Subject: Gas-driven transfer pump for well sites

We service small gas well sites where there is no electricity, but there is gas pressure. We need a 1 inch, metal-bodied double diaphragm pump driven by that natural gas, to empty sumps and move produced water with oil, condensate, sand and gravel in it. We expect to take 2,000 a year.

The gas line is regulated to 8.6 bar at most. At that pressure, with a flooded suction and no head, we want at least 200 L/min. The liquid is up to 70 °C and carries lumps up to 20 mm, which must not settle in the pump. It has to prime itself from dry. Operators will shut the discharge valve with the gas on: the pump must stop, stand at full pressure, and start again by itself when the valve opens.

Our pipework is fixed. Both liquid connections are 1 NPT female, with suction from behind and discharge to the front. On some sites the suction pipe comes down from above instead. Gas supply is 1/2 NPT and exhaust 3/4 NPT, both female, to ASME B1.20.1. All spent gas must leave through the exhaust connection, because we pipe it away.

The pump stands outdoors on a flat skid, in a bay 470 mm wide, 460 mm high and 320 mm deep. One person lifts it in, so please stay below 20 kg. We also need somewhere to bolt an earthing lead with an M10 bolt.

## Design

**What 8.6 bar and 20 mm lumps ask for**

Two cases size this pump. One is running at 200 L/min. The other is a full gas load with nothing on the liquid side to balance it, as when the pump runs dry.

I start with a diaphragm free to a radius of 75 mm, plates of 44 mm radius and a 32 mm stroke. Treating the moving part as a cone, its mean area is π/3 × (44² + 44 × 75 + 75²) = 11,400 mm², so a stroke moves about 0.36 L. The target then needs 550 strokes a minute. The same area at 0.86 MPa gives 9.8 kN on the rod. Every part between one diaphragm and the opposite stop has to carry that.

**Letting the lumps fall through**

The common layout brings liquid in at the bottom and out at the top. Here gravel would collect in the chambers, so I put suction at the top and discharge at the bottom.

That decides the valves too. A ball returns to its seat by weight, and in a path that runs down and sideways its weight no longer does so. It also needs room: over a 32 mm port a ball would be about 45 mm, and a 20 mm lump passing beside it asks for a cage of 65 mm. A flap swings out of the way instead. Each is nitrile over a 38 x 2 mm aluminium disc that spans the port. As a plain supported disc it sees 1.24 × 0.86 × 16²/2² = 68 MPa. The 4 mm moulding hole at its centre can double that locally, to 136 MPa. 5052-H32 yields at 193 MPa, but pulsing from zero this uses 68/117 + 68/228 = 88% of its fatigue limit, so a thicker disc is to be worked out before release. The flap's face is moulded with a 1.2 mm set toward the seat, so the hinge presses it shut, as dry priming needs. A bent stainless retainer stops it at 45 degrees.

The tightest place for solids is between the outer plate at full stroke and the chamber's roof. I cut a channel 30 mm wide into that roof, 49 mm deep from the flange. The plate's hexagon reaches 23.6 mm, which leaves 25.4 mm, or about 24 mm where a lump passes between the bosses of the discharge studs.

**Making it reverse, and start again after a stall**

The simplest gas valve is one that the rod drags across. Its lands must close the chamber ports in mid-travel, and a slow pump could stop just there. So I use two valves. In the last 5 mm of stroke an inner plate pushes a plunger, which shifts a small pilot spool. Gas from the pilot then throws the main spool. Its 18 mm end gives 254 mm² × 0.86 MPa = 219 N, whatever the speed of the rod. During a stall, pilot pressure holds the main spool and O-ring friction holds the pilot.

The main valve is 147 mm long over its caps, while the centre housing is 120 mm between its end faces. Inside the housing it would push the chambers apart and could be reached only by stripping the pump. I stack the valves on the front: pilot body, valve body, inlet cap, held by four M10 screws. Three nitrile gaskets are squeezed from 1 to 0.8 mm, set by brass limiters and by lands on the cap. The pilot vents into the main exhaust, so spent gas has one way out.

The rod must not stop on the plungers. A nitrile bumper, 48 mm across and 4 mm thick, meets the housing at each end. I estimate that 9.8 kN squeezes it by about 2 mm. The pilot spool runs on freely for 3.5 mm, so the plungers take none of that load.

**Pieces and how they are made**

The castings are most of the pump. Iron has 2.7 times the density of aluminium and would break the 20 kg limit, so they are aluminium.

- Elbows and manifolds have curved bores, so they are sand cast in A356 round cores. The outer chambers and valve body are sand cast too. This asks for draft, fillets and 2 mm of stock on machined faces.
- Inner chambers, inlet cap and end caps are open shapes with even walls, die cast in A380.
- The centre housing has heavy ears and bosses beside 5 mm walls, so it is gravity die cast in A356.
- The outer plate is gravity die cast over its M10 stainless stud. Its wet face has no hole and no path to the rod's thread. A riser on the 36 mm hexagon feeds the thick hub.
- Inner plates are pressed from 5 mm S355, and the stand is laser cut and bent from 3 mm steel. Both are zinc plated.
- The rod is ground 420 stainless. The main sleeve and spool are 420 as well, hardened and ground to 0.03 mm clearance, because the spool has no rubber seals.
- Rubber is nitrile throughout, for the oil and condensate. Nylon fabric inside the diaphragm carries its tension.

At the rim, pressure out to the sealing bead gives 0.86 × π × 80.5² = 17.5 kN, or 2.2 kN on each of eight M8 fasteners. The 3 mm rubber is closed to a 2.4 mm gap, a squeeze of 20%.

Bearings, U-cups, O-rings, circlips, copper washers, pipe plugs, studs, screws and nuts are bought.

**Building it from the middle outward**

1. Bearings, seals and plungers go into the housing, then the inner chambers, then the rod.
2. On each side follow bumper, copper washer, inner plate and diaphragm. The outer plate is screwed in by its hexagon.
3. The outer chambers go on, with the rim gap drawn down evenly, and then the discharge flaps.
4. The gas valves are built up and stacked on the front.
5. The right-hand elbows go on, with the suction flap already on its elbow. Then come both manifolds and the left-hand elbows. Lug screws clamp the manifold spigots onto the floors of their sockets.
6. The stand goes on last.

**Against the request**

- Bay: met. The pump is 426 mm wide, 416.5 mm high and 287 mm deep, against 470, 460 and 320 mm. With the suction port turned up it is 436.5 mm high.
- Mass: not shown yet. The specified mass of 18.1 kg leaves 1.9 kg, and the thicker hub and rib take some of it. To be added up with them and confirmed on a scale.
- Flow: to be tested. I estimate 270 L/min on air, good to some 15%, and more on natural gas.
- Lumps of 20 mm: to be worked out again with the thicker hub described below. The present one leaves about 24 mm at the end of the stroke and 22 mm while a bumper is fully squeezed. Sand castings vary, so I would not promise more than 20 mm. Whether sand settles anywhere is to be tested.
- 8.6 bar: missed, until the flaps' discs, and the outer plate's hub and the housing's rear rib described below, have more in hand against fatigue.
- Stall and restart, dry priming, 70 °C, outdoor use: to be tested.
- Port positions: met. A second lug lets the upper manifold turn its port upward. The lower one could turn too, but the stand is in the way.
- Threads: met. Sizes and taper follow the standard. The ports are drilled with the usual 23/32, 59/64 and 1 5/32 inch, and the plugged holes in the inner chambers with 7/16 inch. Drills only 0.45 mm larger would cost the threads height further in. The cored hole in the inlet cap is 17.8 mm at its mouth, so the 18.26 mm drill still cleans it up. These joints need sealant and a leak test.
- Exhaust: all spent gas goes to the 3/4 NPT port. The seals are to be leak tested. Catching the liquid that a torn diaphragm sends the same way: missed, until the catch pot described below is designed.
- Earthing: met, with an 11 mm hole in the stand. The feet are rubber, so the lead is needed.
- Metal body: met on the liquid side, where every casing is aluminium. The pilot body holds gas and is PP-GF30: its creep at 8.6 bar and its resistance to condensate are to be worked out.
- 2,000 a year: open, until tooling, unit cost and foundry capacity are worked out.

There are weak spots, and not all of them can stay. The outer plate's hub and the housing's rear rib are loaded at every stroke, and I estimate only about 15% in hand against fatigue. That is too little for castings that hold back gas: both must be made thicker, by an amount still to be worked out, which costs mass and, at the hub, perhaps room for lumps. The first plates should be sectioned through the hub and both pieces run on endurance. The diaphragm rim has no metal stop, so the fitter must set 2.4 ± 0.1 mm all round and keep it when retightening. The elbows flex by up to 0.4 mm an end to take up what the stack strays. The stress this locks into them, with pressure on top, must be calculated before release. A torn diaphragm sends liquid into the exhaust pipe. With condensate in it that is a fire risk, so the exhaust must pass through a closed catch pot, built for 8.6 bar, whose float valve shuts off the gas supply and the pot's own outlet, or a flooded suction would go on running through the tear. Its back pressure has to be worked out, as it may cost flow.

The model that follows still has the thin hub and rib, the 2 mm flap discs and no catch pot. All of these hold up its release, as do the open sums on the elbows' stress and the pilot body.

design.py (build123d, millimetres) builds the pieces and their assembly, and ends with product, the parts list, where each made piece names the folder of its shop programs. Its other words: bodies: what moves as one, the first standing still; joins: how the copies of a body hold; joints: a tree, each at 0 in the pose drawn; flexible: thin and springy; stops: copies that meet at the end of a range; followers: pushed along until they touch; order: each copy with the way it comes from, and how far; show: about six seconds of the product at work; pushed: stays until it is moved on; slings: cloth or cord fast to two bodies; limbs: a latch, tab or flap that bends as part of its piece; yearly: how many are made in a year; spec: the ratings, loads, sizes and flows of such a product. Part 1 of 2:

FILE: design.py
"""Gas-operated double diaphragm pump, 1 inch, metallic, with flap valves."""
from functools import cache
from math import acos, cos, degrees, radians, sin, tan

from build123d import *


DRAFT, SAND_STOCK, DIE_STOCK = 1.5, 2, 0.5
SLOPE, LEAD_IN = tan(radians(DRAFT)), tan(radians(60))
NPT_1, NPT_3_4, NPT_1_2, NPT_1_4 = 32.9, 26.3, 21, 13.45  # ASME B1.20.1 pipe threads: major diameter within the hand-tight length
NPT_MOUTH = {NPT_1: 33.2, NPT_3_4: 26.6, NPT_1_2: 21.3, NPT_1_4: 13.6}  # and at the port's mouth
NPT_L, NPT_TAPER = {NPT_1: 17.3, NPT_3_4: 13.9, NPT_1_2: 13.6, NPT_1_4: 10.2}, 16  # effective length, and 1:16 on the diameter
PITCH = {6: 1, 8: 1.25, 10: 1.5, NPT_1: IN / 11.5, NPT_3_4: IN / 14, NPT_1_2: IN / 14, NPT_1_4: IN / 18}
TAP_DRILL = {6: 5, 8: 6.8, 10: 8.5, NPT_1: 29.37, NPT_3_4: 23.42, NPT_1_2: 18.26, NPT_1_4: 11.11}  # the last four are 1 5/32, 59/64, 23/32 and 7/16 inch
TAP_DEPTH = {d: length + 2.5 * PITCH[d] for d, length in NPT_L.items()}
CLEAR, WASHER = {6: 6.6, 8: 9, 10: 11}, 1.6  # metric screws and plain washers
GROOVE_W, GROOVE_DEPTH = 3, 2  # grooves for a cord of 2.5
GASKET, GASKET_GAP = 1, 0.8  # as cut, and as squeezed
LIMITER_D = 15  # metal round the valve screws sets that squeeze and takes their 17 Nm


def pair(x, y):
    return [(x, y), (-x, y)]


def four(x, y):
    return pair(x, y) + pair(x, -y)


# Centre housing; the rod runs along x and the valves stand on the -y face
AXIS_Z = 236.5
BOX_X, BOX_FRONT, BOX_BACK, BOX_Z, BOX_WALL = 48, 57, 20, 58, 5
END_X, END_R, EAR_R = 60, 60, 9.5
EARS = [(-45.5, 66.5), (-45.5, -66.5), (80.5, 0)]
FRAME, FRAME_TOP, FRAME_HOLES, FRAME_RIVET = (70, 63.5), 62.5, four(27.5, 23), (2.5, 5)  # for the nameplate
PAD_Y, VALVE_Z = 63, 3.5
SPIGOT_D, SPIGOT_L, END_GROOVE_R, RECESS_R = 100, 3, 53.75, 46  # seats of the inner chambers
HUB_X, HUB_R = 59, 24  # seats of the rod bumpers
CUP_D, CUP_X, CUP_L, CUP_CLIP = 24, 48, 6, (25.2, 1.3)  # rod seals, behind circlips DIN 472 24
BEARING_D, BEARING_L, BEARING_X = 20, 20, CUP_X - 2  # rod bearings, whose flanges back the seals
RIB, RIB_Y, RIB_BLEND = 7, 52, 18  # a rib ties the rear ears together and sweeps out into them
PILOT_Y, POCKET_FLOOR, POCKET_X = 32, 19, 41  # pocket of the pilot valve
GAS_PORT, GAS_D, GAS_X = (-26, 24), 12, 25  # ways to the inner chambers
BUSH_D, BUSH_X, BUSH_L, GLAND_D, GLAND_L = 12, 46, 8, 7.3, 2.1  # plunger guides
CLIP_X = BUSH_X + BUSH_L
PLUNGER_SEAT = [(5.3, 30, HUB_X), (GLAND_D, BUSH_X - GLAND_L, HUB_X), (BUSH_D, BUSH_X, HUB_X), (12.5, CLIP_X, CLIP_X + 1.1)]

# Chambers, diaphragms and rod; z runs outward along the rod and y is up
RIM_R, BOLT_R, FLANGE, INNER_L, OUTER_L, DOME_R = 98.5, 89, 11, 30, 54, 82.5
BOLT_A, BOLT_B = BOLT_R * sin(radians(22.5)), BOLT_R * cos(radians(22.5))
RIM_SCREWS, RIM_BOLTS, RIM_SEAT, LEG_BOLTS = four(BOLT_A, BOLT_B), four(BOLT_B, BOLT_A), 18, pair(73, -88)
PLUG_AT, PLUG_L = (75.5, 17.5, 10.5), 9
FREE_R, DOME_ROOF, CHANNEL_W, CHANNEL_ROOF = 75, 31, 30, 49
STROKE, DIAPHRAGM, DIAPHRAGM_GAP, PLY, PLY_MARGIN = 32, 3, 2.4, 0.5, 1.5
BEAD_R, BEAD_W, BAND_R, BAND = 80.5, 2.4, 19, 0.6  # the diaphragm's rim bead and its sealing band at the centre
PLATE_R, PLATE_BORE, PLATE_HUB, INNER_PLATE = 44, 5.25, 12, 5
OUTER_PLATE, PLATE_RIM, PLATE_HEX, PLATE_TOP, SCREW_TOP, SCREW_L = 9.5, 5, 36, 13, 10, 35
ROD_D, ROD_PLAY, ROD_LEAD, BUMPER_L = 16, 0.05, (0.5, 1.2), 4
DIAPHRAGM_X = END_X + INNER_L
OUTER_X = DIAPHRAGM_X + DIAPHRAGM_GAP
PLATE_X = HUB_X + BUMPER_L + STROKE / 2
ROD_X, CLAMP_X, PLY_X = PLATE_X - 1, PLATE_X + INNER_PLATE + DIAPHRAGM, DIAPHRAGM_X + DIAPHRAGM_GAP / 2
DISH = CLAMP_X - DIAPHRAGM / 2 - PLY_X
CONVOLUTION, CONVOLUTION_R = [(PLATE_R + 0.5, DISH), (60, 12.5), (FREE_R - 2, 0)], 8

# Flap valves, elbows and manifolds; a valve's origin is the centre of its port
SUCTION_Y, DISCHARGE_Y, TOP_Y, BOTTOM_Y = 38, -60.5, 139.5, -152.5
SEAT, BOSS_X, BOSS_LOW, BOSS_HIGH, BOSS_R = 3, 36.5, -20.5, 43, 9
ELBOW_SCREWS = pair(BOSS_X, BOSS_LOW) + pair(BOSS_X, BOSS_HIGH)
SEAT_EDGE = [(0, 33, 70), (BOSS_X, BOSS_LOW, BOSS_R), (BOSS_X + 4, BOSS_LOW + 13, -4),
             (BOSS_X + 4, BOSS_HIGH - 13, -4), (BOSS_X, BOSS_HIGH, BOSS_R), (18, 37, 20), (0, 37.5, 20)]
WINDOW, SEAL_LINE = [(0, 0, 26), (17, 41, 6)], [(0, -1, 31), (17, 41, 11)]  # round the flap
PORT_D, PORT_GROOVE_R, STUDS, STUD_GLAND = 32, 21.75, pair(15, 35), (10, 1.2)
FLAP_R, FLAP, FLAP_TOP, HINGE_Y, FLAP_SET = 21, 3, 43, 24, 1.2
CORE_D, CORE, CORE_Z, CORE_PIN = 38, 2, 2.5, 4
RETAINER, LIP_L, FLAP_LIFT = 2, 14, 45
LIP_Y = HINGE_Y + 1.5 * FLAP * tan(radians(FLAP_LIFT / 2))
PIPE_D, BORE_D, BEND_R, BEND_Z = 44.5, 34, 38, 3.5
ELBOW_PLATE, ELBOW_BOSS, SPOT_D, SCALLOP_R = 7.5, 22, 19, 11.5
COLLAR_R, COLLAR_Z, LUG_Y, LUG_R, LUG_Z = 27.5, -16, 30.5, 10, 19.5
SOCKET_D, SOCKET_L = 44, 12  # the lug screw clamps the manifold's spigot onto the socket's floor
HOOD_R, HOOD_TOP, HOOD_FACE, HOOD_ROOF, HOOD_SPINE = 31, 55, 33.5, 59, [(-2, -6), (12, 30), (37, 62)]
SHOULDER_X, SHOULDER_R, LUG_X, MOUTH_Y = 130.5, 25.5, 105.5, 60.5
PIPE_WALL, COLLAR_L = (PIPE_D - BORE_D) / 2, BEND_Z - COLLAR_Z + SAND_STOCK
RISE, DROP = TOP_Y - SUCTION_Y, BOTTOM_Y - DISCHARGE_Y
SEAT_X = OUTER_X + OUTER_L
ELBOW_X = SEAT_X + SEAT
MANIFOLD_X = ELBOW_X + COLLAR_Z + SOCKET_L
RING_X = MANIFOLD_X - 5

# Main gas valve; the origin lies on the spool's axis, x runs along it and z to the front
UPPER, LOWER, INLET_Y, TAIL_Y, EXHAUST_Y = (13, 34), (27, -22.5), -45.5, -71, 83.5
VALVE_SCREWS, VALVE_HOLE = pair(*UPPER) + pair(*LOWER), 10.5
CROWN = [(*LOWER, 12.5), (44, -9, -8), (16, 16, 20), (*UPPER, 22)]
VALVE_EDGE = [(0, INLET_Y, 20), (29, -44, -7), *CROWN]
CAP_EDGE = [(0, TAIL_Y, 10), (7, -52, 14), (29, -53, -6), (22, -40, 8), *CROWN]
PAD_EDGE = [*VALVE_EDGE[:3], (39, 1, 8.5), (43, 17, -7), CROWN[-1]]
PILOT_PLATE, VALVE_HALF, CAP_L, INLET_L = 10, 25.5, 16, 23.5
BARREL_R, BARREL_X, SQUARE, SQUARE_L, END_CAP, CAP_SCREWS = 19, 64, 45, 7.5, 4.5, four(16, 16)
VALVE_Y = PAD_Y + PILOT_PLATE + 2 * GASKET_GAP + VALVE_HALF
CAP_Y = VALVE_Y + VALVE_HALF + GASKET_GAP
WAY_D, TWIN, GAS_LOW, SLOT_L, GAS_HIGH = 8, 5, 9.5, 6, GAS_PORT[1] - VALVE_Z  # main gas ways
FEED_Y, FEED_D, SIGNAL_X, SIGNAL_D = -19, 5, 40, 3  # ways to and from the pilot
PORT_PITCH, LAND, SHIFT = 13, 7, 13
MAIN_PORTS = [k * PORT_PITCH for k in range(-2, 3)]  # supply, left chamber, exhaust, right chamber, supply
EXHAUST_WAYS, SUPPLY_WAYS, CHAMBER_WAYS = pair(TWIN, 0), four(2 * PORT_PITCH, TWIN), pair(PORT_PITCH, GAS_LOW)
MAIN_RINGS = [(k + 0.5) * PORT_PITCH for k in range(-3, 3)]
GALLERIES, GALLERY_D = [-SIGNAL_X, *MAIN_PORTS, SIGNAL_X], 29.2  # they keep the O-rings off the ports' edges
SLEEVE_D, SLEEVE_PLAY, SLEEVE_X, SLEEVE_NECK, SLEEVE_LAND = 28, 0.1, 56, 25, 36
RING_GROOVE, PORT_GROOVE = (2.65, 24.8), (LAND, 22)  # width and root diameter
SLEEVE_HOLES = [(MAIN_PORTS, 5.5, 6), ([3.5 - SLEEVE_X, SLEEVE_X - 3.5], SIGNAL_D, 4)]  # places, diameter and number round
SPOOL_D, SPOOL_PLAY, SPOOL_X, NOSE_L, NECK_D = 18, 0.03, 51, 7, 11
STOP_D, STOP_L, STOP_X = 16, 10, SPOOL_X + SHIFT / 2  # bumpers of the spool

# Pilot valve
PILOT_D, PILOT_BORE, PILOT_X, BLOCK_X, PILOT_FLOOR, PILOT_WAY, PILOT_LEAD = 14, 8, 22.5, 16, 2.5, 2.2, 0.5
PILOT_NECK, PILOT_FLANGE, FLANGE_X, LAND_X = 11.5, 17, BLOCK_X + 2, BLOCK_X + 2.5
PILOT_PITCH, PILOT_FEED, PILOT_HOLE = 8.5, 20, 1
PILOT_SHIFT, OVERTRAVEL = 5, 3.5  # the spool runs on freely while a rod bumper is squeezed
PILOT_PORTS = [-PILOT_PITCH, 0, PILOT_PITCH]  # left end of the main spool, vent, right end
PILOT_RINGS = [(k + 0.5) * PILOT_PITCH for k in range(-2, 2)]
PILOT_GROOVES = [(PILOT_RINGS + PILOT_PORTS, 2, PILOT_NECK), ([BLOCK_X + 0.65], 1.3, 13.4)]  # the last for a circlip DIN 471 14
PILOT_SEALS, PILOT_HOLES = PILOT_PORTS[::2], [-PILOT_FEED, *PILOT_PORTS, PILOT_FEED]
PILOT_STOP = PILOT_X + PILOT_SHIFT / 2 + OVERTRAVEL
PILOT_END = PILOT_STOP + 2.5
STEM_PLAY, STEM_NECK, STEM_D, STEM_HEAD, STEM_LAND = 0.08, 5, 7, 11, 4
STEM_L = PILOT_STOP - PILOT_PITCH - STEM_LAND / 2
STEM_GROOVES = [([-PILOT_STOP - 0.375], 0.75, 6),  # for an E-clip DIN 6799 6
                ([STEM_L / 2 - PILOT_STOP, PILOT_STOP - STEM_L / 2], STEM_L, STEM_D),
                (PILOT_SEALS, 2.4, STEM_NECK), ([0], 2 * PILOT_PITCH - STEM_LAND, STEM_NECK + 1)]
BLOCK_Z = PILOT_Y - PAD_Y - GASKET_GAP
PLUNGER_D, PLUNGER_HEAD, HEAD_L = 5, 7.5, 2
PLUNGER_L = PLATE_X - STROKE / 2 - PILOT_END + PILOT_SHIFT / 2

# Blind threads: diameter and depth
STUD_THREAD, RIM_THREAD, ELBOW_THREAD, EAR_THREAD, TAIL_THREAD = (6, 11), (8, 18), (8, 16), (8, 14), (8, 17)
ROD_THREAD, VALVE_THREAD = (10, 20), (10, 21)

# Stand
SHEET, CORNER_R, RELIEF_D, EARTH_HOLE = 3, 12.5, 6, (-58.5, -115)
UPRIGHT_R, NOTCH_Y, NOTCH_R = 13, -143.5, 37.5
UPRIGHT_Y = LEG_BOLTS[0][0] + UPRIGHT_R
FEET, FOOT_D, FOOT_L, FOOT_SEAT = four(109, 115), 30.5, 18.5, 9.5

UP, DOWN = (Align.CENTER, Align.CENTER, Align.MIN), (Align.CENTER, Align.CENTER, Align.MAX)
CUT = Mode.SUBTRACT


def outline(*corners):
    """A polygon of corners (x, y), or (x, y, radius) where they are rounded."""
    with BuildSketch() as sketch:
        Polygon(*[c[:2] for c in corners], align=None)
        for x, y, radius in (c for c in corners if len(c) == 3):
            fillet(sketch.vertices().sort_by_distance((x, y, 0))[0], radius)
    return sketch.face()


def belt(circles, grow=0, mirrored=True):
    """The outline that runs anticlockwise round circles (x, y, r), hollow where r is negative."""
    circles = [*circles, *[(-x, y, r) for x, y, r in reversed(circles) if x and mirrored]]
    wheels = [(Vector(x, y), r + grow) for x, y, r in circles]
    spans = []
    for (a, ra), (b, rb) in zip(wheels, wheels[1:] + wheels[:1]):
        normal = (b - a).normalized().rotate(Axis.Z, -degrees(acos((ra - rb) / (b - a).length)))
        spans.append((a + normal * ra, b + normal * rb))
    with BuildSketch() as sketch:
        with BuildLine():
            for (start, end), (onward, _) in zip(spans, spans[1:] + spans[:1]):
                Line(start, end)
                TangentArc(end, onward, tangent=end - start)
        make_face()
    return sketch.face()


def disc(radius, at=(0, 0)):
    return Pos(at) * Face(Wire.make_circle(radius))


def oblong(width, height, radius, at=(0, 0)):
    with BuildSketch() as sketch, Locations(at):
        RectangleRounded(width, height, radius)
    return sketch.face()


def slot(width, length, at):
    """An upright slot; its length is between the centres of its ends."""
    with BuildSketch() as sketch, Locations(at):
        SlotCenterToCenter(length, width, rotation=90)
    return sketch.face()


def draw(plane, face, length, mode=Mode.ADD, both=False, draft=DRAFT):
    """A drafted prism that narrows away from a plane, or to both sides of it."""
    half = Solid.extrude_taper(face if face.normal_at().Z > 0 else -face, (0, 0, length), draft)
    add(plane.location * (half + half.mirror(Plane.XY) if both else half), mode=mode)


def turn(*profile, on=Plane.XY, mode=Mode.ADD):
    """Revolves corners (r, z) about the normal of a plane."""
    revolve(on.location * (Plane.XZ * outline(*profile)), Axis(on.origin, on.z_dir), mode=mode)


def drill(plane, points, d, depth):
    with Locations(plane), Locations(*points):
        Cylinder(d / 2, depth, align=DOWN, mode=CUT)


def core(plane, points, d, depth):
    """Cast holes that narrow from their mouths."""
    with Locations(plane), Locations(*points):
        Cone(d / 2 - depth * SLOPE, d / 2, depth, align=DOWN, mode=CUT)


def tap(plane, points, d, depth):
    """Blind threads, drilled two pitches deeper."""
    drill(plane, points, TAP_DRILL[d], depth + 2 * PITCH[d])
    drill(plane, points, d, depth)


def port_boss(plane, length, rounded=False):
    """A boss for a pipe thread, with its stock coned for draft."""
    r, top = PIPE_D / 2, SAND_STOCK + 1
    edge = [(r - 4, top - 1.5), (r, -1.5, 3)] if rounded else [(r, top - 1.5)]
    turn((0, top), (1, top), *edge, (r, -length), (0, -length), on=plane)


def countersink(plane, d, width=1, slope=1):
    """Bevels the mouth of a bore."""
    turn((0, 0), (d / 2 + width, 0), (d / 2 - 1, -(width + 1) * slope), (0, -(width + 1) * slope), on=plane, mode=CUT)


def pipe_thread(plane, d, depth, mode=CUT):
    with Locations(plane):
        Cone((NPT_MOUTH[d] - depth / NPT_TAPER) / 2, NPT_MOUTH[d] / 2, depth, align=DOWN, mode=mode)


def grooves(centres, width, root):
    """Turned grooves along z."""
    for z in centres:
        extrude(Pos(Z=z) * (disc(root) - disc(root / 2)), width / 2, both=True, mode=CUT)


def above(z):
    return Plane.XY.offset(z)


def below(z):
    return Plane((0, 0, z), x_dir=(-1, 0, 0), z_dir=(0, 0, -1))


def symmetric():
    """Mirrors the right half onto the left."""
    split(bisect_by=Plane.YZ)
    mirror(about=Plane.YZ)


def face_to(low, high):
    """Machines a casting to its two joint faces."""
    split(bisect_by=above(low), keep=Keep.TOP)
    split(bisect_by=above(high), keep=Keep.BOTTOM)


CENTRE = [(0, 0)]
ENDS = [Plane.YZ, Plane.YZ.rotated((0, 0, 180))]
PAD = Plane((0, -PAD_Y, VALVE_Z), x_dir=(1, 0, 0), z_dir=(0, -1, 0))
INTO_PAD = Plane(PAD.origin, x_dir=(-1, 0, 0), z_dir=(0, 1, 0))


# ---------------------------------------------------------------- liquid side

def seal_band(width):
    return belt(SEAL_LINE, width / 2) - belt(SEAL_LINE, -width / 2)


def ring_groove(plane, radius):
    extrude(plane * (disc(radius + GROOVE_W / 2) - disc(radius - GROOVE_W / 2)), -GROOVE_DEPTH, mode=CUT)


def port_face(plane):
    """Upstream of a seat: stud threads and O-ring grooves"""
    ring_groove(plane, PORT_GROOVE_R)
    tap(plane, STUDS, *STUD_THREAD)
    drill(plane, STUDS, *STUD_GLAND)


def flap_face(plane):
    """Downstream of a seat: the groove of the seat seal"""
    extrude(plane * seal_band(GROOVE_W), -GROOVE_DEPTH, mode=CUT)


@cache
def outer_chamber_body():
    pad = [(x, y + DISCHARGE_Y, r) for x, y, r in SEAT_EDGE[:5]] + [(x, y + SUCTION_Y, r) for x, y, r in SEAT_EDGE[1:]]
    with BuildPart() as body:
        with Locations((0, 0, OUTER_L + 1 - DOME_R)):
            Sphere(DOME_R, rotation=(0, 0, 90))
        split(bisect_by=above(0))
        draw(above(0), belt(pad, 1), OUTER_L + SAND_STOCK, draft=1.1)
        fillet(body.edges(Select.NEW), 2.5)
        extrude(above(FLANGE) * disc(RIM_R + 10), -FLANGE - SAND_STOCK)
        fillet(body.edges(Select.NEW), 2)
        turn((0, -SAND_STOCK), (RIM_R + 0.3, -SAND_STOCK), (RIM_R - 1, OUTER_L + 5), (0, OUTER_L + 5), mode=Mode.INTERSECT)
        fillet([e for e in body.edges(Select.NEW) if abs(e.center().Z - FLANGE) < 0.01 and e.length > 50], 2)
    return body.part


@cache
def outer_chamber_room():
    """The dome, the suction window, the discharge port and a channel that leads solids past the plate"""
    top = OUTER_L + SAND_STOCK
    channel = outline(*pair(CHANNEL_W / 2 + 1, FLANGE + 1), (-CHANNEL_W / 2, CHANNEL_ROOF, 11), (CHANNEL_W / 2, CHANNEL_ROOF, 11))
    with BuildPart() as room:
        extrude(Plane.XZ.offset(-DISCHARGE_Y) * channel, SUCTION_Y - DISCHARGE_Y, dir=(0, 1, 0))
        for x, y in STUDS:
            turn((0, -16.5), (5.8, -16.5, 5.5), (6.3, 0), (0, 0), on=Plane((x, y + DISCHARGE_Y, OUTER_L), x_dir=(x, 0, 0)), mode=CUT)
        turn((0, -SAND_STOCK), (FREE_R + 3, -SAND_STOCK), (FREE_R - 3, 2, 4), (62, 20, 40), (50, DOME_ROOF, 15), (0, DOME_ROOF))
        draw(below(top), Pos(Y=SUCTION_Y) * belt(WINDOW, 0.5), top - FLANGE)
        draw(below(top), disc(BORE_D / 2, (0, DISCHARGE_Y)), top - FLANGE)
    return room.part


def make_outer_chamber():
    suction, discharge = (Plane((0, y, OUTER_L)) for y in (SUCTION_Y, DISCHARGE_Y))
    with BuildPart() as chamber:
        add(outer_chamber_body())
        add(outer_chamber_room(), mode=CUT)
        face_to(0, OUTER_L)
        ring_groove(below(0), BEAD_R)
        drill(below(0), RIM_BOLTS, CLEAR[8], FLANGE)
        tap(below(0), RIM_SCREWS, *RIM_THREAD)
        for valve in suction, discharge:
            tap(valve, ELBOW_SCREWS, *ELBOW_THREAD)
        flap_face(suction)
        port_face(discharge)
    return chamber.part


def pipe(plane, d, start, heading, *legs):
    """A round bar in a plane; each leg is a straight length and then a bend of so many degrees to the left."""
    with BuildLine() as path:
        at, heading = Vector(start), Vector(heading)
        for length, angle in legs:
            if length:
                at = Line(at, at + heading * length) @ 1
            if angle:
                arc = JernArc(at, heading, BEND_R, angle)
                at, heading = arc @ 1, arc % 1
    line = plane * path.wire()
    sweep(Plane(line @ 0, x_dir=(line % 0).cross(plane.z_dir), z_dir=line % 0) * disc(d / 2), line)


def lug(plane, length):
    """A lug for the screw that ties a manifold to an elbow; both ends lean, for draft."""
    lean = 45 * SLOPE
    with BuildPart() as block:
        draw(Plane.YZ, outline((0, -lean), (45, 0), (45, length), (0, length + lean)), 15, both=True)
        extrude(belt([(0, 0, LUG_R + 4), (0, LUG_Y, LUG_R)]), 50, both=True, mode=Mode.INTERSECT)
        fillet([e for e in block.edges(Select.NEW) if e.center().Z > length - 1], 2)
    add(plane.location * block.part)


def elbow_flange(run):
    """A plate with a bar for each pair of screws, blended into the run that stands on it."""
    low, high, back, plate, top = BOSS_LOW + 12.3, BOSS_HIGH - 12.3, -SAND_STOCK - 2.3, ELBOW_PLATE + 2.3, ELBOW_BOSS + 3.5
    side = outline((-45, back), (65, back), (65, top), (high, top, 3), (high, plate, 4), (low, plate, 4), (low, top, 3), (-45, top))
    with BuildPart() as flange:
        draw(Plane.YZ.offset(-50), outline((-45, back), (65, back), (65, top), (-45, top)), 100)
        extrude(belt(SEAT_EDGE), 30, both=True, mode=Mode.INTERSECT)
        fillet([e for e in flange.edges(Select.NEW) if e.center().Z > ELBOW_BOSS - 1], 1.5)
        draw(Plane.YZ.offset(-50), side, 100, Mode.INTERSECT)
        add(run)
        fillet([e for e in flange.edges(Select.NEW) if e.center().Y < high - 5], 2)
        symmetric()
    return flange.part

def collared(elbow, y):
    """Blends on the socket for a manifold, with its lug turned away from the pump."""
    mouth = Plane((0, y, COLLAR_Z - SAND_STOCK), x_dir=(y, 0, 0))
    with BuildPart() as body:
        add(elbow)
        turn((0, -1), (BORE_D / 2 - 1, -1), (COLLAR_R, 0.5), (COLLAR_R, COLLAR_L - 1, 2),
             (PIPE_D / 2 - 2, COLLAR_L + 3), (0, COLLAR_L + 3), on=mouth)
        fillet(body.edges(Select.NEW), 4)
        lug(mouth, LUG_Z + 1 - COLLAR_Z + SAND_STOCK)
        fillet([e for e in body.edges(Select.NEW) if e.center().Z > COLLAR_Z], 2)
    return body.part

def machine_elbow(y):
    lug_at = [(0, y + (LUG_Y if y > 0 else -LUG_Y))]
    extrude(belt(SEAT_EDGE, 2), -5, mode=CUT)
    split(bisect_by=above(COLLAR_Z))
    turn((0, 0), (SOCKET_D / 2 + 1, 0), (SOCKET_D / 2, LEAD_IN), (SOCKET_D / 2, SOCKET_L), (0, SOCKET_L),
         on=Plane((0, y, COLLAR_Z)), mode=CUT)
    for z, points in (ELBOW_BOSS, ELBOW_SCREWS), (LUG_Z, lug_at):
        drill(above(z), points, CLEAR[8], z - COLLAR_Z)
        drill(below(z), points, SPOT_D, 20)


def suction_run(d, past=0):
    """The pipe, or its bore, which runs past both mouths."""
    with BuildPart() as run:
        pipe(Plane.YZ, d, (0, -past), (0, 1), (BEND_Z + past, -90), (RISE - 2 * BEND_R, -90), (BEND_Z - COLLAR_Z + past, 0))
    return run.part


@cache
def suction_elbow_body():
    with BuildPart() as web:
        draw(Plane.YZ, outline((50, 4), (85, 4), (85, 26), (50, 26)), 4.5, both=True)
        fillet(web.edges().filter_by(Axis.Y).group_by(Axis.Z)[1], 2.5)
    with BuildPart() as body:
        add(collared(elbow_flange(suction_run(PIPE_D)), RISE))
        # A block for the studs
        draw(Plane.YZ, outline((10, 2), (55, 2), (55, 34), (10, 34)), 16.5, both=True)
        add(web)
        fillet(body.edges(Select.NEW), 2)
    return body.part


def make_suction_elbow():
    with BuildPart() as elbow:
        add(suction_elbow_body())
        add(suction_run(BORE_D, PIPE_WALL), mode=CUT)
        machine_elbow(RISE)
        port_face(below(0))
    return elbow.part


def hood(wall):
    """Room for the open flap; its outside, or less a wall its inside, which keeps clear of the seal's groove."""
    roof, top, face = HOOD_ROOF - wall / cos(radians(FLAP_LIFT)), HOOD_TOP - 1.7 * wall, HOOD_FACE - wall
    side = outline((-50, -10), (top, -10), (top, face, 10 - wall), (roof - face, face, 6 + wall), (-50, roof + 50))
    with BuildPart() as room:
        loft([above(z) * belt([(0, y, HOOD_R), (HOOD_R - 10, y + 60, 6)], -wall) for y, z in HOOD_SPINE])
        split(bisect_by=above(-wall))
        draw(Plane.YZ.offset(-40), side, 80, Mode.INTERSECT)
        fillet([e for e in room.edges(Select.NEW) if e.center().Z > 1], 3 if wall else 7)
        # Scallops round the heads of the upper screws
        with Locations(above(ELBOW_BOSS - 4)), Locations(*ELBOW_SCREWS[2:]):
            Cone(SCALLOP_R + wall, SCALLOP_R + wall + 2, 20, rotation=(0, 0, 90), align=UP, mode=CUT)
        if not wall:
            fillet([e for e in room.edges(Select.NEW) if e.center().Z > ELBOW_BOSS - 3.9], 3)
    return room.part


def discharge_run(d, past=0):
    with BuildPart() as run:
        pipe(Plane.YZ, d, (DROP, COLLAR_Z - past), (0, 1), (BEND_Z - COLLAR_Z + past, -135), (22, 0))
    return run.part


@cache
def discharge_elbow_body():
    with BuildPart() as body:
        add(elbow_flange(hood(0)))
        add(discharge_run(PIPE_D))
        fillet(body.edges(Select.NEW), 3)
    return collared(body.part, DROP)


def discharge_passage():
    with BuildPart() as passage:
        add(hood(PIPE_WALL))
        symmetric()
        add(discharge_run(BORE_D, PIPE_WALL))
    return passage.part


def make_discharge_elbow():
    with BuildPart() as elbow:
        add(discharge_elbow_body())
        add(discharge_passage(), mode=CUT)
        machine_elbow(DROP)
        flap_face(below(0))
    return elbow.part


def manifold_run(d, end):
    """Two bends that meet in the port."""
    with BuildPart() as run:
        pipe(Plane.XY, d, (0, BEND_R), (0, -1), (0, 90), (end - BEND_R, 0))
        symmetric()
    return run.part


MOUTH = Plane((0, MOUTH_Y, 0), x_dir=(1, 0, 0), z_dir=(0, 1, 0))


@cache
def manifold_body():
    end, spigot = MANIFOLD_X + SAND_STOCK, SOCKET_D / 2 + SAND_STOCK
    with BuildPart() as body:
        add(manifold_run(PIPE_D, SHOULDER_X - 5))
        fillet(body.edges().filter_by(Plane.YZ).filter_by_position(Axis.X, -1, 1), 10)
        port_boss(MOUTH, MOUTH_Y - BEND_R)
        for side in ENDS:
            turn((0, 90), (PIPE_D / 2, 90), (PIPE_D / 2, 111.5, 4), (SHOULDER_R, 116, 4), (SHOULDER_R, SHOULDER_X + 1),
                 (spigot, end - 0.5), (12, end + 1), (0, end + 1), on=side)
            for toward in Vector(0, 1, 0), Vector(0, 0, 1):
                lug(Plane(side.z_dir * (SHOULDER_X + 1), x_dir=side.z_dir.cross(toward), z_dir=-side.z_dir), SHOULDER_X + 0.5 - LUG_X)
                fillet(body.edges(Select.NEW).filter_by_position(Axis.X, -SHOULDER_X, SHOULDER_X), 2)
    return body.part


def manifold_passage():
    """The bore, which reaches up to the end of the port's thread."""
    with BuildPart() as passage:
        add(manifold_run(BORE_D, MANIFOLD_X + PIPE_WALL))
        turn((0, PIPE_WALL), (14, PIPE_WALL), (14, 1 - NPT_L[NPT_1]), (BORE_D / 2, -NPT_L[NPT_1] - 0.3),
             (BORE_D / 2, BEND_R - MOUTH_Y), (0, BEND_R - MOUTH_Y), on=MOUTH)
    return passage.part


def make_manifold():
    spigot, root, edge = SOCKET_D / 2 - 0.05, SOCKET_D / 2 - GROOVE_DEPTH, GROOVE_W / 2
    with BuildPart() as manifold:
        add(manifold_body())
        add(manifold_passage(), mode=CUT)
        for side in ENDS:
            turn((50, SHOULDER_X), (spigot, SHOULDER_X), (spigot, RING_X - edge), (root, RING_X - edge), (root, RING_X + edge),
                 (spigot, RING_X + edge), (spigot, MANIFOLD_X), (0, MANIFOLD_X), (0, 160), (50, 160), on=side, mode=CUT)
            for at in (0, LUG_Y), (side.z_dir.X * LUG_Y, 0):
                drill(side.offset(SHOULDER_X), [at], 8, SHOULDER_X - LUG_X)
                countersink(Plane(side.location * Pos(*at, SHOULDER_X)), 8, 0.75)
        split(bisect_by=MOUTH, keep=Keep.BOTTOM)
        pipe_thread(MOUTH, NPT_1, NPT_L[NPT_1] + 1)  # 1 NPT
        countersink(MOUTH, NPT_1)
    return manifold.part


def make_seat():
    with BuildPart() as seat:
        extrude(belt(SEAT_EDGE), SEAT)
        for points, d in (CENTRE, PORT_D), (ELBOW_SCREWS, CLEAR[8]), (STUDS, CLEAR[6]):
            drill(above(SEAT), points, d, SEAT)
    return seat.part


def make_flap_core():
    """Spans the port and carries the pressure on the shut flap"""
    return make_ring(CORE_PIN, CORE_D, CORE)


def make_flap():
    """Moulded round its core, with its face set toward the seat so that the hinge presses it shut"""
    under = outline((FLAP_TOP, 0), (HINGE_Y, 0), (-FLAP_R - 1, -FLAP_SET), (-FLAP_R - 1, -FLAP), (FLAP_TOP, -FLAP))
    with BuildPart() as flap:
        extrude(belt([(0, 0, FLAP_R), (FLAP_R - 3, FLAP_TOP - 3, 3)]), FLAP, both=True)
        extrude(Plane.YZ * under, FLAP_R + 1, both=True, mode=CUT)
        turn((0, FLAP), (FLAP_R - 0.3, FLAP), (FLAP_R - 0.6, 2 * FLAP, 1), (0, 2 * FLAP))
        drill(above(CORE_Z + CORE), CENTRE, CORE_D, CORE)
        drill(above(CORE_Z), CENTRE, 3 * CORE_PIN, 2 * FLAP)
        drill(above(FLAP), STUDS, CLEAR[6], FLAP)
    return flap.part


def make_hinge_pad():
    with BuildPart() as pad:
        extrude(oblong(2 * FLAP_R, FLAP_TOP - LIP_Y, 3, (0, (FLAP_TOP + LIP_Y) / 2)), FLAP)
        drill(above(FLAP), STUDS, CLEAR[6], FLAP)
    return pad.part


def make_retainer():
    """Its lip stops the flap"""
    along, up = Vector(-LIP_L, 0).rotate(Axis.Z, -FLAP_LIFT), Vector(0, RETAINER).rotate(Axis.Z, -FLAP_LIFT)
    tip = Vector(LIP_Y, 0) + along
    side = outline((FLAP_TOP, 0), (FLAP_TOP, RETAINER), (LIP_Y + RETAINER * tan(radians(FLAP_LIFT / 2)), RETAINER, RETAINER),
                   (tip.X + up.X, tip.Y + up.Y), (tip.X, tip.Y), (LIP_Y, 0, 2 * RETAINER))
    with BuildPart() as retainer:
        extrude(Plane.YZ * side, FLAP_R, both=True)
        drill(above(RETAINER), STUDS, CLEAR[6], RETAINER)
    return retainer.part


def make_seat_seal():
    with BuildPart() as seal:
        extrude(seal_band(2), 2.5)
    return seal.part


def membrane(thickness, margin=0):
    """A dished sheet with a convolution that rolls through the stroke"""
    with BuildPart() as sheet:
        with BuildSketch(Plane.XZ):
            with BuildLine():
                FilletPolyline((PLATE_HUB, DISH), *CONVOLUTION, (RIM_R - margin, 0), radius=CONVOLUTION_R)
            trace(line_width=thickness)
        revolve(axis=Axis.Z)
        drill(above(DIAPHRAGM), RIM_SCREWS + RIM_BOLTS, CLEAR[8], 2 * DIAPHRAGM)
    return sheet.part


def make_diaphragm_ply():
    """Nylon fabric in the middle of the rubber carries the pressure"""
    return membrane(PLY, PLY_MARGIN)


def make_diaphragm():
    """A bead keys the rim into the outer chamber, and the plates squeeze a band round the bore"""
    inside, outside, bore = BEAD_R - BEAD_W / 2, BEAD_R + BEAD_W / 2, PLATE_HUB + 1.5
    with BuildPart() as diaphragm:
        add(membrane(DIAPHRAGM))
        turn((inside, 0), (outside, 0), (outside, GROOVE_DEPTH, 1), (inside, GROOVE_DEPTH, 1), on=above(DIAPHRAGM / 2))
        turn((bore, 0), (BAND_R, 0), (BAND_R - BAND, BAND), (bore + BAND, BAND), on=above(DISH + DIAPHRAGM / 2))
        add(make_diaphragm_ply(), mode=CUT)
    return diaphragm.part


def make_outer_plate():
    """Cast over the end of the rod screw, so that no liquid reaches it; the hub bears on the inner plate"""
    corners = [Vector((PLATE_HEX / 2 - 2) / cos(radians(30)), 0).rotate(Axis.Z, 60 * k) for k in range(6)]
    with BuildPart() as plate:
        turn((0, -DIAPHRAGM), (PLATE_HUB - 0.2, -DIAPHRAGM), (PLATE_HUB, 0, 2), (PLATE_R - 3, 0, 4), (PLATE_R, 2.5),
             (PLATE_R - 0.1, PLATE_RIM, 1), (PLATE_HEX / 2 - 2, OUTER_PLATE), (0, OUTER_PLATE))
        draw(above(PLATE_RIM), belt([(at.X, at.Y, 2) for at in corners], mirrored=False), PLATE_TOP - PLATE_RIM)
        fillet(plate.edges(Select.NEW), 1)
        drill(above(SCREW_TOP), CENTRE, ROD_THREAD[0], SCREW_L)
    return plate.part


def dish(reach):
    """The corners of the inner plate's two faces, from the bend out to a radius."""
    bend, t, lean = PLATE_R - 6, INNER_PLATE, radians(20)
    rim = t - (reach - bend) * tan(lean)
    return [(bend, t, 3 * t), (reach, rim)], [(bend - t * tan(lean / 2), 0, 2 * t), (reach, rim - t / cos(lean))]


def make_inner_plate():
    """A pressed dish whose rim curves away from the diaphragm"""
    outside, inside = dish(PLATE_R)
    with BuildPart() as plate:
        turn((PLATE_BORE, INNER_PLATE), *outside, *inside[::-1], (PLATE_BORE, 0))
    return plate.part


# ---------------------------------------------------------------- centre section

PLUG = Plane(PLUG_AT, x_dir=(0, 1, 0), z_dir=(1, 0, 0))


def inner_chamber_room():
    """The cone that the diaphragm rolls into"""
    top = INNER_L + DIE_STOCK
    with BuildPart() as room:
        turn((0, -DIE_STOCK), (SPIGOT_D / 2 - 0.7, -DIE_STOCK), (SPIGOT_D / 2 - 0.4, 4), (54, 4.5, 3), (FREE_R - 2, 24.5, 4),
             (FREE_R - 1.5, top - 2, 3), (FREE_R + 1, top), (0, top))
    return room.part


@cache
def inner_chamber_casting():
    top, web, back = INNER_L + DIE_STOCK, INNER_L - 5, INNER_L - FLANGE
    edge = [(62, -48, 8), (59, -94, 7), (70.5, -94, 10), (88.5, -90, 8), (77, -47, 8)]
    leg = (belt(edge, mirrored=False) - disc(RIM_R - 2)).face()
    hollow = (belt(edge, -3.5, mirrored=False) - [disc(RIM_R + 0.5), disc(9, LEG_BOLTS[0])]).face()
    with BuildPart() as rib:
        draw(below(web + 1), oblong(36, 4.5, 1, (-77.5, 0)), 21)
        split(bisect_by=Plane((RIM_R - 4, 0, back + 1), z_dir=(-0.44, 0, 1)))
    with BuildPart() as chamber:
        turn((0, -DIE_STOCK), (END_R, -DIE_STOCK), (END_R + 0.3, 4, 2), (79.5, web, 7), (RIM_R - 4.5, web, 1.5),
             (RIM_R - 4.2, back, 1), (RIM_R - 0.3, back, 1), (RIM_R, top), (0, top))
        # Long ribs between the screws, short ones at their bosses
        with Locations(*[Rot(Z=angle) for angle in (45, 90, 131, 180, -90)]):
            add(rib)
        fillet(chamber.edges(Select.NEW), 1)
        for place in PolarLocations(76, 8, 22.5):
            draw(below(web + 1), place * oblong(14, 5, 1), web + 0.5 - RIM_SEAT)
        # Legs
        for face in leg, leg.mirror(Plane.YZ):
            draw(below(top), face, FLANGE + DIE_STOCK)
        for face in hollow, hollow.mirror(Plane.YZ):
            draw(above(back - 1), face, web - back, CUT, draft=5)
        # Bosses of the ear screws, the plug and the rim screws
        with Locations(above(-DIE_STOCK)), Locations(*EARS):
            Cone(EAR_R - 0.3, EAR_R + 0.3, web + 1, align=UP)
        extrude(PLUG.offset(-0.5).rotated((0, DRAFT, 0)) * outline((-11.6, 15), (-11, -11.1), (10.5, -11.1, 9), (11.1, 15)), -21)
        with Locations(above(RIM_SEAT)), Locations(*RIM_SCREWS, *RIM_BOLTS):
            Cone(8, 8.3, top - RIM_SEAT, align=UP)
        add(inner_chamber_room(), mode=CUT)
        turn((0, -2), (10.3, -2), (10.3, -PLUG_L - 0.5), (0, -PLUG_L - 2.5), on=PLUG)
        core(below(-DIE_STOCK), [(-x, y) for x, y in EARS], 6.4, 26)
        core(below(RIM_SEAT), RIM_SCREWS + RIM_BOLTS, CLEAR[8] + 0.5, top - RIM_SEAT)
        core(below(back), LEG_BOLTS, CLEAR[10] + 0.5, top - back)
        core(PLUG, CENTRE, TAP_DRILL[NPT_1_4] - 0.5, 25)
    return chamber.part


@cache
def make_right_inner_chamber():
    with BuildPart() as chamber:
        add(inner_chamber_casting())
        face_to(0, INNER_L)
        drill(below(0), CENTRE, SPIGOT_D, 6)
        tap(below(0), [(-x, y) for x, y in EARS], *EAR_THREAD)
        drill(PLUG, CENTRE, TAP_DRILL[NPT_1_4], TAP_DEPTH[NPT_1_4] + 2 * PITCH[NPT_1_4])
        pipe_thread(PLUG, NPT_1_4, TAP_DEPTH[NPT_1_4])  # 1/4 NPT
    return chamber.part


def make_left_inner_chamber():
    return mirror(make_right_inner_chamber(), Plane.YZ)


def gas_pocket(way):
    return disc(GAS_D / 2 + 0.5, (way * GAS_X, GAS_HIGH))


def pilot_pocket():
    return belt([(0, FEED_Y + 1, 4), (8, -16.5, -4), (BLOCK_X, -8.5, 4), (*LOWER, -12.5), (POCKET_X - 4, -4, 4),
                 (POCKET_X - 4, 3, 4), (BLOCK_X + 1, 8, 4)])


@cache
def housing_hollow():
    """Cored out from behind, round the rod's tube, the pockets and the screw bosses"""
    front = BOX_WALL - BOX_FRONT
    bridge = outline((front - 1, -15), (14, -13.5, 8), (14, 13.5, 8), (-14, 14.5, 2), (-14.5, 20, 3), (front - 1, 21))
    with BuildPart() as hollow:
        draw(Plane.XZ.offset(-END_R), oblong(2 * POCKET_X + 5, 2 * (BOX_Z - BOX_WALL) + 2, 8), END_R - front, draft=1)
        extrude(Plane.YZ * bridge, BOX_X, both=True, mode=CUT)
        for at in pair(GAS_X + 10, GAS_HIGH - 2):
            draw(INTO_PAD.offset(5), oblong(44, 28, 11.5, at), 43, CUT)
        for at, height in [*((at, 26) for at in VALVE_SCREWS), ((0, FEED_Y + 1), 44)]:
            draw(INTO_PAD.offset(5), disc(9.5, at), height, CUT)
    return hollow.part

@cache
def housing_casting():
    """Poured in a gravity die, since its ears and bosses are too heavy for a pressure die."""
    end, spigot, (width, depth) = END_X + DIE_STOCK, END_X + SPIGOT_L, FRAME
    upper, lower, rear = [(*at, EAR_R) for at in EARS]
    with BuildPart() as flange:
        ears = belt([upper, lower, (0, -49, -5), rear, (0, 49, -5)], mirrored=False) - disc(SPIGOT_D / 2)
        extrude(Plane.YZ.offset(BOX_X - 2) * ears, end - BOX_X + 2)
        turn((0, BOX_X - 4), (EARS[2][0] - EAR_R, BOX_X), (100, BOX_X), (100, 0), (0, 0), on=Plane.YZ, mode=CUT)
        turn((0, POCKET_X), (RECESS_R + 1, POCKET_X), (END_R, BOX_X + 1, 3), (END_R, end), (SPIGOT_D / 2 + DIE_STOCK, end),
             (SPIGOT_D / 2 + 0.4, spigot), (RECESS_R, spigot), (RECESS_R - 0.7, BOX_X, 2), (HUB_R + 0.7, BOX_X, 2),
             (HUB_R, HUB_X + DIE_STOCK), (0, HUB_X + DIE_STOCK), on=Plane.YZ)
        draw(Plane.YZ.offset(BOX_X), disc(11.5, (-PILOT_Y, VALVE_Z)), CLIP_X + 3 - BOX_X, draft=2.5)
    with BuildPart() as rib:
        reach = RIB_Y + RIB_BLEND
        extrude(Plane.YZ * outline((0, -RIB / 2 - reach * SLOPE), (reach, -RIB / 2), (reach, RIB / 2), (0, RIB / 2 + reach * SLOPE)), BOX_X, both=True)
        extrude(oblong(2 * BOX_X + 1, 2 * reach, RIB_BLEND, (0, RIB_Y + reach)), RIB, both=True, mode=CUT)
    with BuildPart() as housing:
        box = outline((-BOX_FRONT, -BOX_Z, 1), (BOX_BACK, -BOX_Z), (BOX_BACK, BOX_Z), (-BOX_FRONT, BOX_Z, 1))
        extrude(Plane.YZ * box, BOX_X, both=True)
        add([flange.part, flange.part.mirror(Plane.YZ)])
        draw(PAD.offset(-8), belt(PAD_EDGE, 0.3), 8 + DIE_STOCK)
        # Frame of the nameplate
        draw(above(BOX_Z - BOX_WALL), oblong(width, depth, 2), FRAME_TOP - BOX_Z + BOX_WALL)
        fillet(housing.edges(Select.NEW).group_by(Axis.Z)[-1], 1.5)
        extrude(above(FRAME_TOP) * oblong(width - 4.5, depth - 4.5, 1), -0.8, mode=CUT)
        draw(below(FRAME_TOP), oblong(width - 10, depth - 10, 1) - [disc(5, at) for at in FRAME_HOLES], 5.5, CUT, draft=4)
        add(housing_hollow(), mode=CUT)
        add(rib)
        fillet(housing.edges(Select.NEW).filter_by(Axis.X), 2)
        for pocket in gas_pocket(1), gas_pocket(-1), pilot_pocket():
            draw(INTO_PAD.offset(-DIE_STOCK), pocket, PAD_Y + DIE_STOCK - POCKET_FLOOR, CUT, draft=1)
        with Locations(*ENDS):
            Cone(BEARING_D / 2 - 1.7, BEARING_D / 2 - DIE_STOCK, HUB_X + DIE_STOCK, align=UP, mode=CUT)
    return housing.part

def make_housing():
    bore, cup, spigot = BEARING_D / 2, CUP_D / 2, SPIGOT_D / 2 - 0.05
    with BuildPart() as housing:
        add(housing_casting())
        split(bisect_by=Plane.YZ)
        turn((0, 0), (bore, 0), (bore, BEARING_X), (cup, BEARING_X), (cup, HUB_X), (HUB_R + 1, HUB_X), (HUB_R + 1, 69),
             (spigot, 69), (spigot, END_X), (100, END_X), (100, 70), (0, 70), on=Plane.YZ, mode=CUT)
        countersink(Plane.YZ.offset(HUB_X), CUP_D, slope=LEAD_IN)
        countersink(Plane.YZ.offset(BEARING_X), BEARING_D, 0.5, LEAD_IN)
        drill(Plane.YZ.offset(CUP_X + CUP_L + CUP_CLIP[1]), CENTRE, *CUP_CLIP)
        ring_groove(Plane.YZ.offset(END_X), END_GROOVE_R)
        drill(Plane.YZ.offset(END_X), EARS, CLEAR[8], END_X - BOX_X)
        drill(Plane.YZ.offset(BOX_X), [GAS_PORT], GAS_D, BOX_X - GAS_X)
        for d, start, end in PLUNGER_SEAT:
            drill(Plane.YZ.offset(end), [(-PILOT_Y, VALVE_Z)], d, end - start)
        mirror(about=Plane.YZ)
        split(bisect_by=PAD, keep=Keep.BOTTOM)
        tap(PAD, VALVE_SCREWS, *VALVE_THREAD)
        drill(above(FRAME_TOP), FRAME_HOLES, *FRAME_RIVET)
    return housing.part


def make_rod():
    r, (bevel, lead) = (ROD_D - ROD_PLAY) / 2, ROD_LEAD
    with BuildPart() as rod:
        turn((0, -ROD_X), (r - bevel, -ROD_X), (r, lead - ROD_X), (r, ROD_X - lead), (r - bevel, ROD_X), (0, ROD_X))
        for end in above(ROD_X), below(-ROD_X):
            tap(end, CENTRE, *ROD_THREAD)
    return rod.part


def make_ring(bore, d, length):
    """Washers, sleeves, bushings and bumpers."""
    with BuildPart() as ring:
        extrude(disc(d / 2) - disc(bore / 2), length)
    return ring.part


def make_rod_bumper():
    return make_ring(ROD_D - 0.5, 2 * HUB_R, BUMPER_L)


def make_plunger_bushing():
    return make_ring(PLUNGER_D, BUSH_D - 0.1, BUSH_L - 0.05)


def make_plunger():
    r, head = (PLUNGER_D - STEM_PLAY) / 2, PLUNGER_HEAD / 2
    with BuildPart() as plunger:
        turn((0, 0), (head, 0), (head, HEAD_L), (r, HEAD_L), (r, PLUNGER_L - 1), (r - 0.5, PLUNGER_L), (0, PLUNGER_L))
    return plunger.part


# ---------------------------------------------------------------- gas valves

EXHAUST = Plane((0, EXHAUST_Y, 0), x_dir=(0, 0, 1), z_dir=(0, 1, 0))
INLET = Plane((0, INLET_Y, INLET_L))


@cache
def valve_body_casting():
    half = VALVE_HALF + SAND_STOCK
    with BuildPart() as body:
        draw(above(0), belt(VALVE_EDGE, 0.7), half)
        draw(below(0), belt(PAD_EDGE, 0.7), half)
        draw(above(0), belt([(0, TAIL_Y, 10), (0, INLET_Y, 17)], 0.7), half)
        port_boss(EXHAUST, 45, rounded=True)
        fillet(body.edges(Select.NEW), 2.5)
        for side in ENDS:
            turn((0, 0), (BARREL_R + 4, 0), (BARREL_R + 4, 34.5), (BARREL_R, 35.5, 3.5), (BARREL_R, BARREL_X - SQUARE_L, 2.5),
                 (BARREL_R + 3, BARREL_X - SQUARE_L + 0.8), (0, BARREL_X - 1), on=side)
        for at in pair(BARREL_X + (SAND_STOCK - SQUARE_L) / 2, 0):
            draw(above(0), oblong(SQUARE_L + SAND_STOCK + 0.6, SQUARE + 0.6, 1, at), SQUARE / 2, both=True)
    return body.part


def make_valve_body():
    front, back = above(VALVE_HALF), below(-VALVE_HALF)
    flank = LAND / 2 + ((GALLERY_D - SLEEVE_D) / 2 + 1) * LEAD_IN
    with BuildPart() as body:
        add(valve_body_casting())
        face_to(-VALVE_HALF, VALVE_HALF)
        split(bisect_by=EXHAUST, keep=Keep.BOTTOM)
        for side in ENDS:
            split(bisect_by=side.offset(BARREL_X), keep=Keep.BOTTOM)
            turn((0, 0), (SLEEVE_D / 2, 0), (SLEEVE_D / 2, BARREL_X - LEAD_IN), (SLEEVE_D / 2 + 1, BARREL_X), (0, BARREL_X), on=side, mode=CUT)
            drill(side.offset(BARREL_X), CAP_SCREWS, 6, SQUARE_L + 1)
        for x in GALLERIES:
            turn((0, -flank), (SLEEVE_D / 2 - 1, -flank), (GALLERY_D / 2, -LAND / 2), (GALLERY_D / 2, LAND / 2),
                 (SLEEVE_D / 2 - 1, flank), (0, flank), on=Plane.YZ.offset(x), mode=CUT)
        drill(front, VALVE_SCREWS, VALVE_HOLE, 2 * VALVE_HALF)
        tap(front, [(0, TAIL_Y)], *TAIL_THREAD)
        drill(EXHAUST, CENTRE, TAP_DRILL[NPT_3_4], TAP_DEPTH[NPT_3_4] + 2 * PITCH[NPT_3_4])
        pipe_thread(EXHAUST, NPT_3_4, TAP_DEPTH[NPT_3_4])  # 3/4 NPT
        countersink(EXHAUST, NPT_3_4)
        # Exhaust, supply, chamber and pilot ways
        drill(EXHAUST, EXHAUST_WAYS, WAY_D, EXHAUST_Y)
        drill(front, SUPPLY_WAYS, WAY_D, VALVE_HALF)
        for x, y in CHAMBER_WAYS:
            extrude(back * slot(WAY_D, SLOT_L, (x, y + SLOT_L / 2)), -VALVE_HALF, mode=CUT)
        drill(back, CENTRE + pair(SIGNAL_X, 0), SIGNAL_D, VALVE_HALF)
        drill(back, [(0, FEED_Y)], FEED_D, 2 * VALVE_HALF)
    return body.part


def cap_hollow():
    return belt([(6, -59.5, 4), (0.5, INLET_Y, 16.5), (*LOWER, -11.5), (27.5, -6.5, 4), (*UPPER, 17)])


@cache
def inlet_cap_casting():
    step = belt([(0, INLET_Y + 8, -15), (*LOWER, 14), (60, LOWER[1], 14), (60, 60, 5)])
    with BuildPart() as cap:
        extrude(above(INLET_L) * disc(120), -INLET_L - 5)
        draw(below(INLET_L), step, INLET_L - CAP_L, CUT, draft=3)
        fillet(cap.faces().sort_by(Axis.Z)[-1].inner_wires().edges(), 2.5)
        fillet(cap.edges().filter_by_position(Axis.Z, CAP_L - 0.01, CAP_L + 0.01), 1)
        draw(above(-DIE_STOCK), belt(CAP_EDGE), INLET_L + 5, Mode.INTERSECT)
        fillet([e for e in cap.edges(Select.NEW) if e.center().Z > CAP_L - 1], 2)
        # Gas room, bosses, lands that bear on the valve body, and core-outs
        draw(above(-DIE_STOCK), cap_hollow(), CAP_L - 3.5 + DIE_STOCK, CUT, draft=3)
        with Locations(above(-DIE_STOCK)), Locations(*pair(*UPPER)):
            Cone(11, 11.7, CAP_L - 2, align=UP)
        with Locations(below(-DIE_STOCK)), Locations(*VALVE_SCREWS):
            Cylinder(LIMITER_D / 2 + DIE_STOCK, GASKET_GAP, align=UP)
        draw(above(CAP_L - 4), belt([(6, -59.5, 3), (0, INLET_Y, 15.8)]), 6.5, CUT, draft=3)
        draw(below(CAP_L + 3), disc(13.3, (0, INLET_Y)), 8.5, draft=3)
        core(below(-DIE_STOCK), pair(23, -42.5), 5, INLET_L - 4)
        core(below(-DIE_STOCK), pair(25.5, -35), 4, CAP_L - 3)
        core(above(CAP_L), VALVE_SCREWS, CLEAR[10] + 0.5, CAP_L + DIE_STOCK + GASKET_GAP)
        core(above(INLET_L), [(0, TAIL_Y)], CLEAR[8] + 1, INLET_L + DIE_STOCK)
        core(above(INLET_L), [(0, INLET_Y)], TAP_DRILL[NPT_1_2] - 0.5, INLET_L)
    return cap.part


def make_inlet_cap():
    with BuildPart() as cap:
        add(inlet_cap_casting())
        split(bisect_by=above(-GASKET_GAP))
        extrude(belt(CAP_EDGE, 1) - [disc(LIMITER_D / 2, at) for at in VALVE_SCREWS], 1, dir=(0, 0, -1), mode=CUT)
        pipe_thread(INLET, NPT_1_2, TAP_DEPTH[NPT_1_2])  # 1/2 NPT
        countersink(INLET, NPT_1_2, 2)
    return cap.part


def make_end_cap():
    reach, floor = SLEEVE_X + 0.3 - BARREL_X - GASKET_GAP, STOP_X + STOP_L - BARREL_X - GASKET_GAP
    with BuildPart() as cap:
        draw(above(END_CAP), oblong(SQUARE - 2, SQUARE - 2, 12), 4, draft=65)
        with Locations(above(END_CAP)), Locations(*four(18, 18)):
            Cone(10, 11, 5, align=UP, mode=CUT)
        draw(above(0), oblong(SQUARE, SQUARE, 1), END_CAP)
        # A spigot holds the sleeve in place and carries the bumper
        draw(below(0), disc(SLEEVE_D / 2 - 0.2), -reach)
        core(below(reach), CENTRE, STOP_D, floor - reach)
        core(above(END_CAP), CAP_SCREWS, CLEAR[6] + 0.3, END_CAP)
    return cap.part


def make_spool_bumper():
    with BuildPart() as bumper:
        extrude(disc(STOP_D / 2), STOP_L)
    return bumper.part


def cross_holes(centres, d, count=4):
    for k in range(count // 2):
        drill(Plane.YZ.rotated((0, 0, 360 * k / count)).offset(20), [(0, z) for z in centres], d, 40)


def make_main_sleeve():
    r, bore, neck = (SLEEVE_D - SLEEVE_PLAY) / 2, SPOOL_D / 2, SLEEVE_NECK / 2
    with BuildPart() as sleeve:
        turn((bore, -SLEEVE_X), (neck, -SLEEVE_X), (neck, -SLEEVE_LAND), (r, -SLEEVE_LAND),
             (r, SLEEVE_LAND), (neck, SLEEVE_LAND), (neck, SLEEVE_X), (bore, SLEEVE_X))
        grooves(MAIN_RINGS, *RING_GROOVE)
        grooves(MAIN_PORTS, *PORT_GROOVE)
        for holes in SLEEVE_HOLES:
            cross_holes(*holes)
    return sleeve.part


def make_main_spool():
    r, nose = (SPOOL_D - SPOOL_PLAY) / 2, SPOOL_X - NOSE_L
    with BuildPart() as spool:
        Cylinder(NECK_D / 2, 2 * SPOOL_X)
        Cylinder(r, 2 * nose)
        grooves(MAIN_PORTS[::2], 2 * PORT_PITCH - LAND, NECK_D)
    return spool.part


def pilot_channels():
    """In the pilot body's front face: two gas ways, two signal ways and the vent"""
    reach, r = SIGNAL_X + 1 - PILOT_PITCH, WAY_D / 2
    gas = [(PORT_PITCH, GAS_LOW, r), (GAS_X, GAS_HIGH, GAS_D / 2), (PORT_PITCH, GAS_LOW + SLOT_L, r)]
    return [*(belt([(way * x, y, r) for x, y, r in gas[::way]], 0.25, mirrored=False) for way in (1, -1)),
            *(oblong(reach + 3.6, 3.6, 1.7, at) for at in pair(PILOT_PITCH + reach / 2, 0)), disc(1.8)]


BLOCK = Plane((0, 0, BLOCK_Z), x_dir=(0, 1, 0), z_dir=(1, 0, 0))
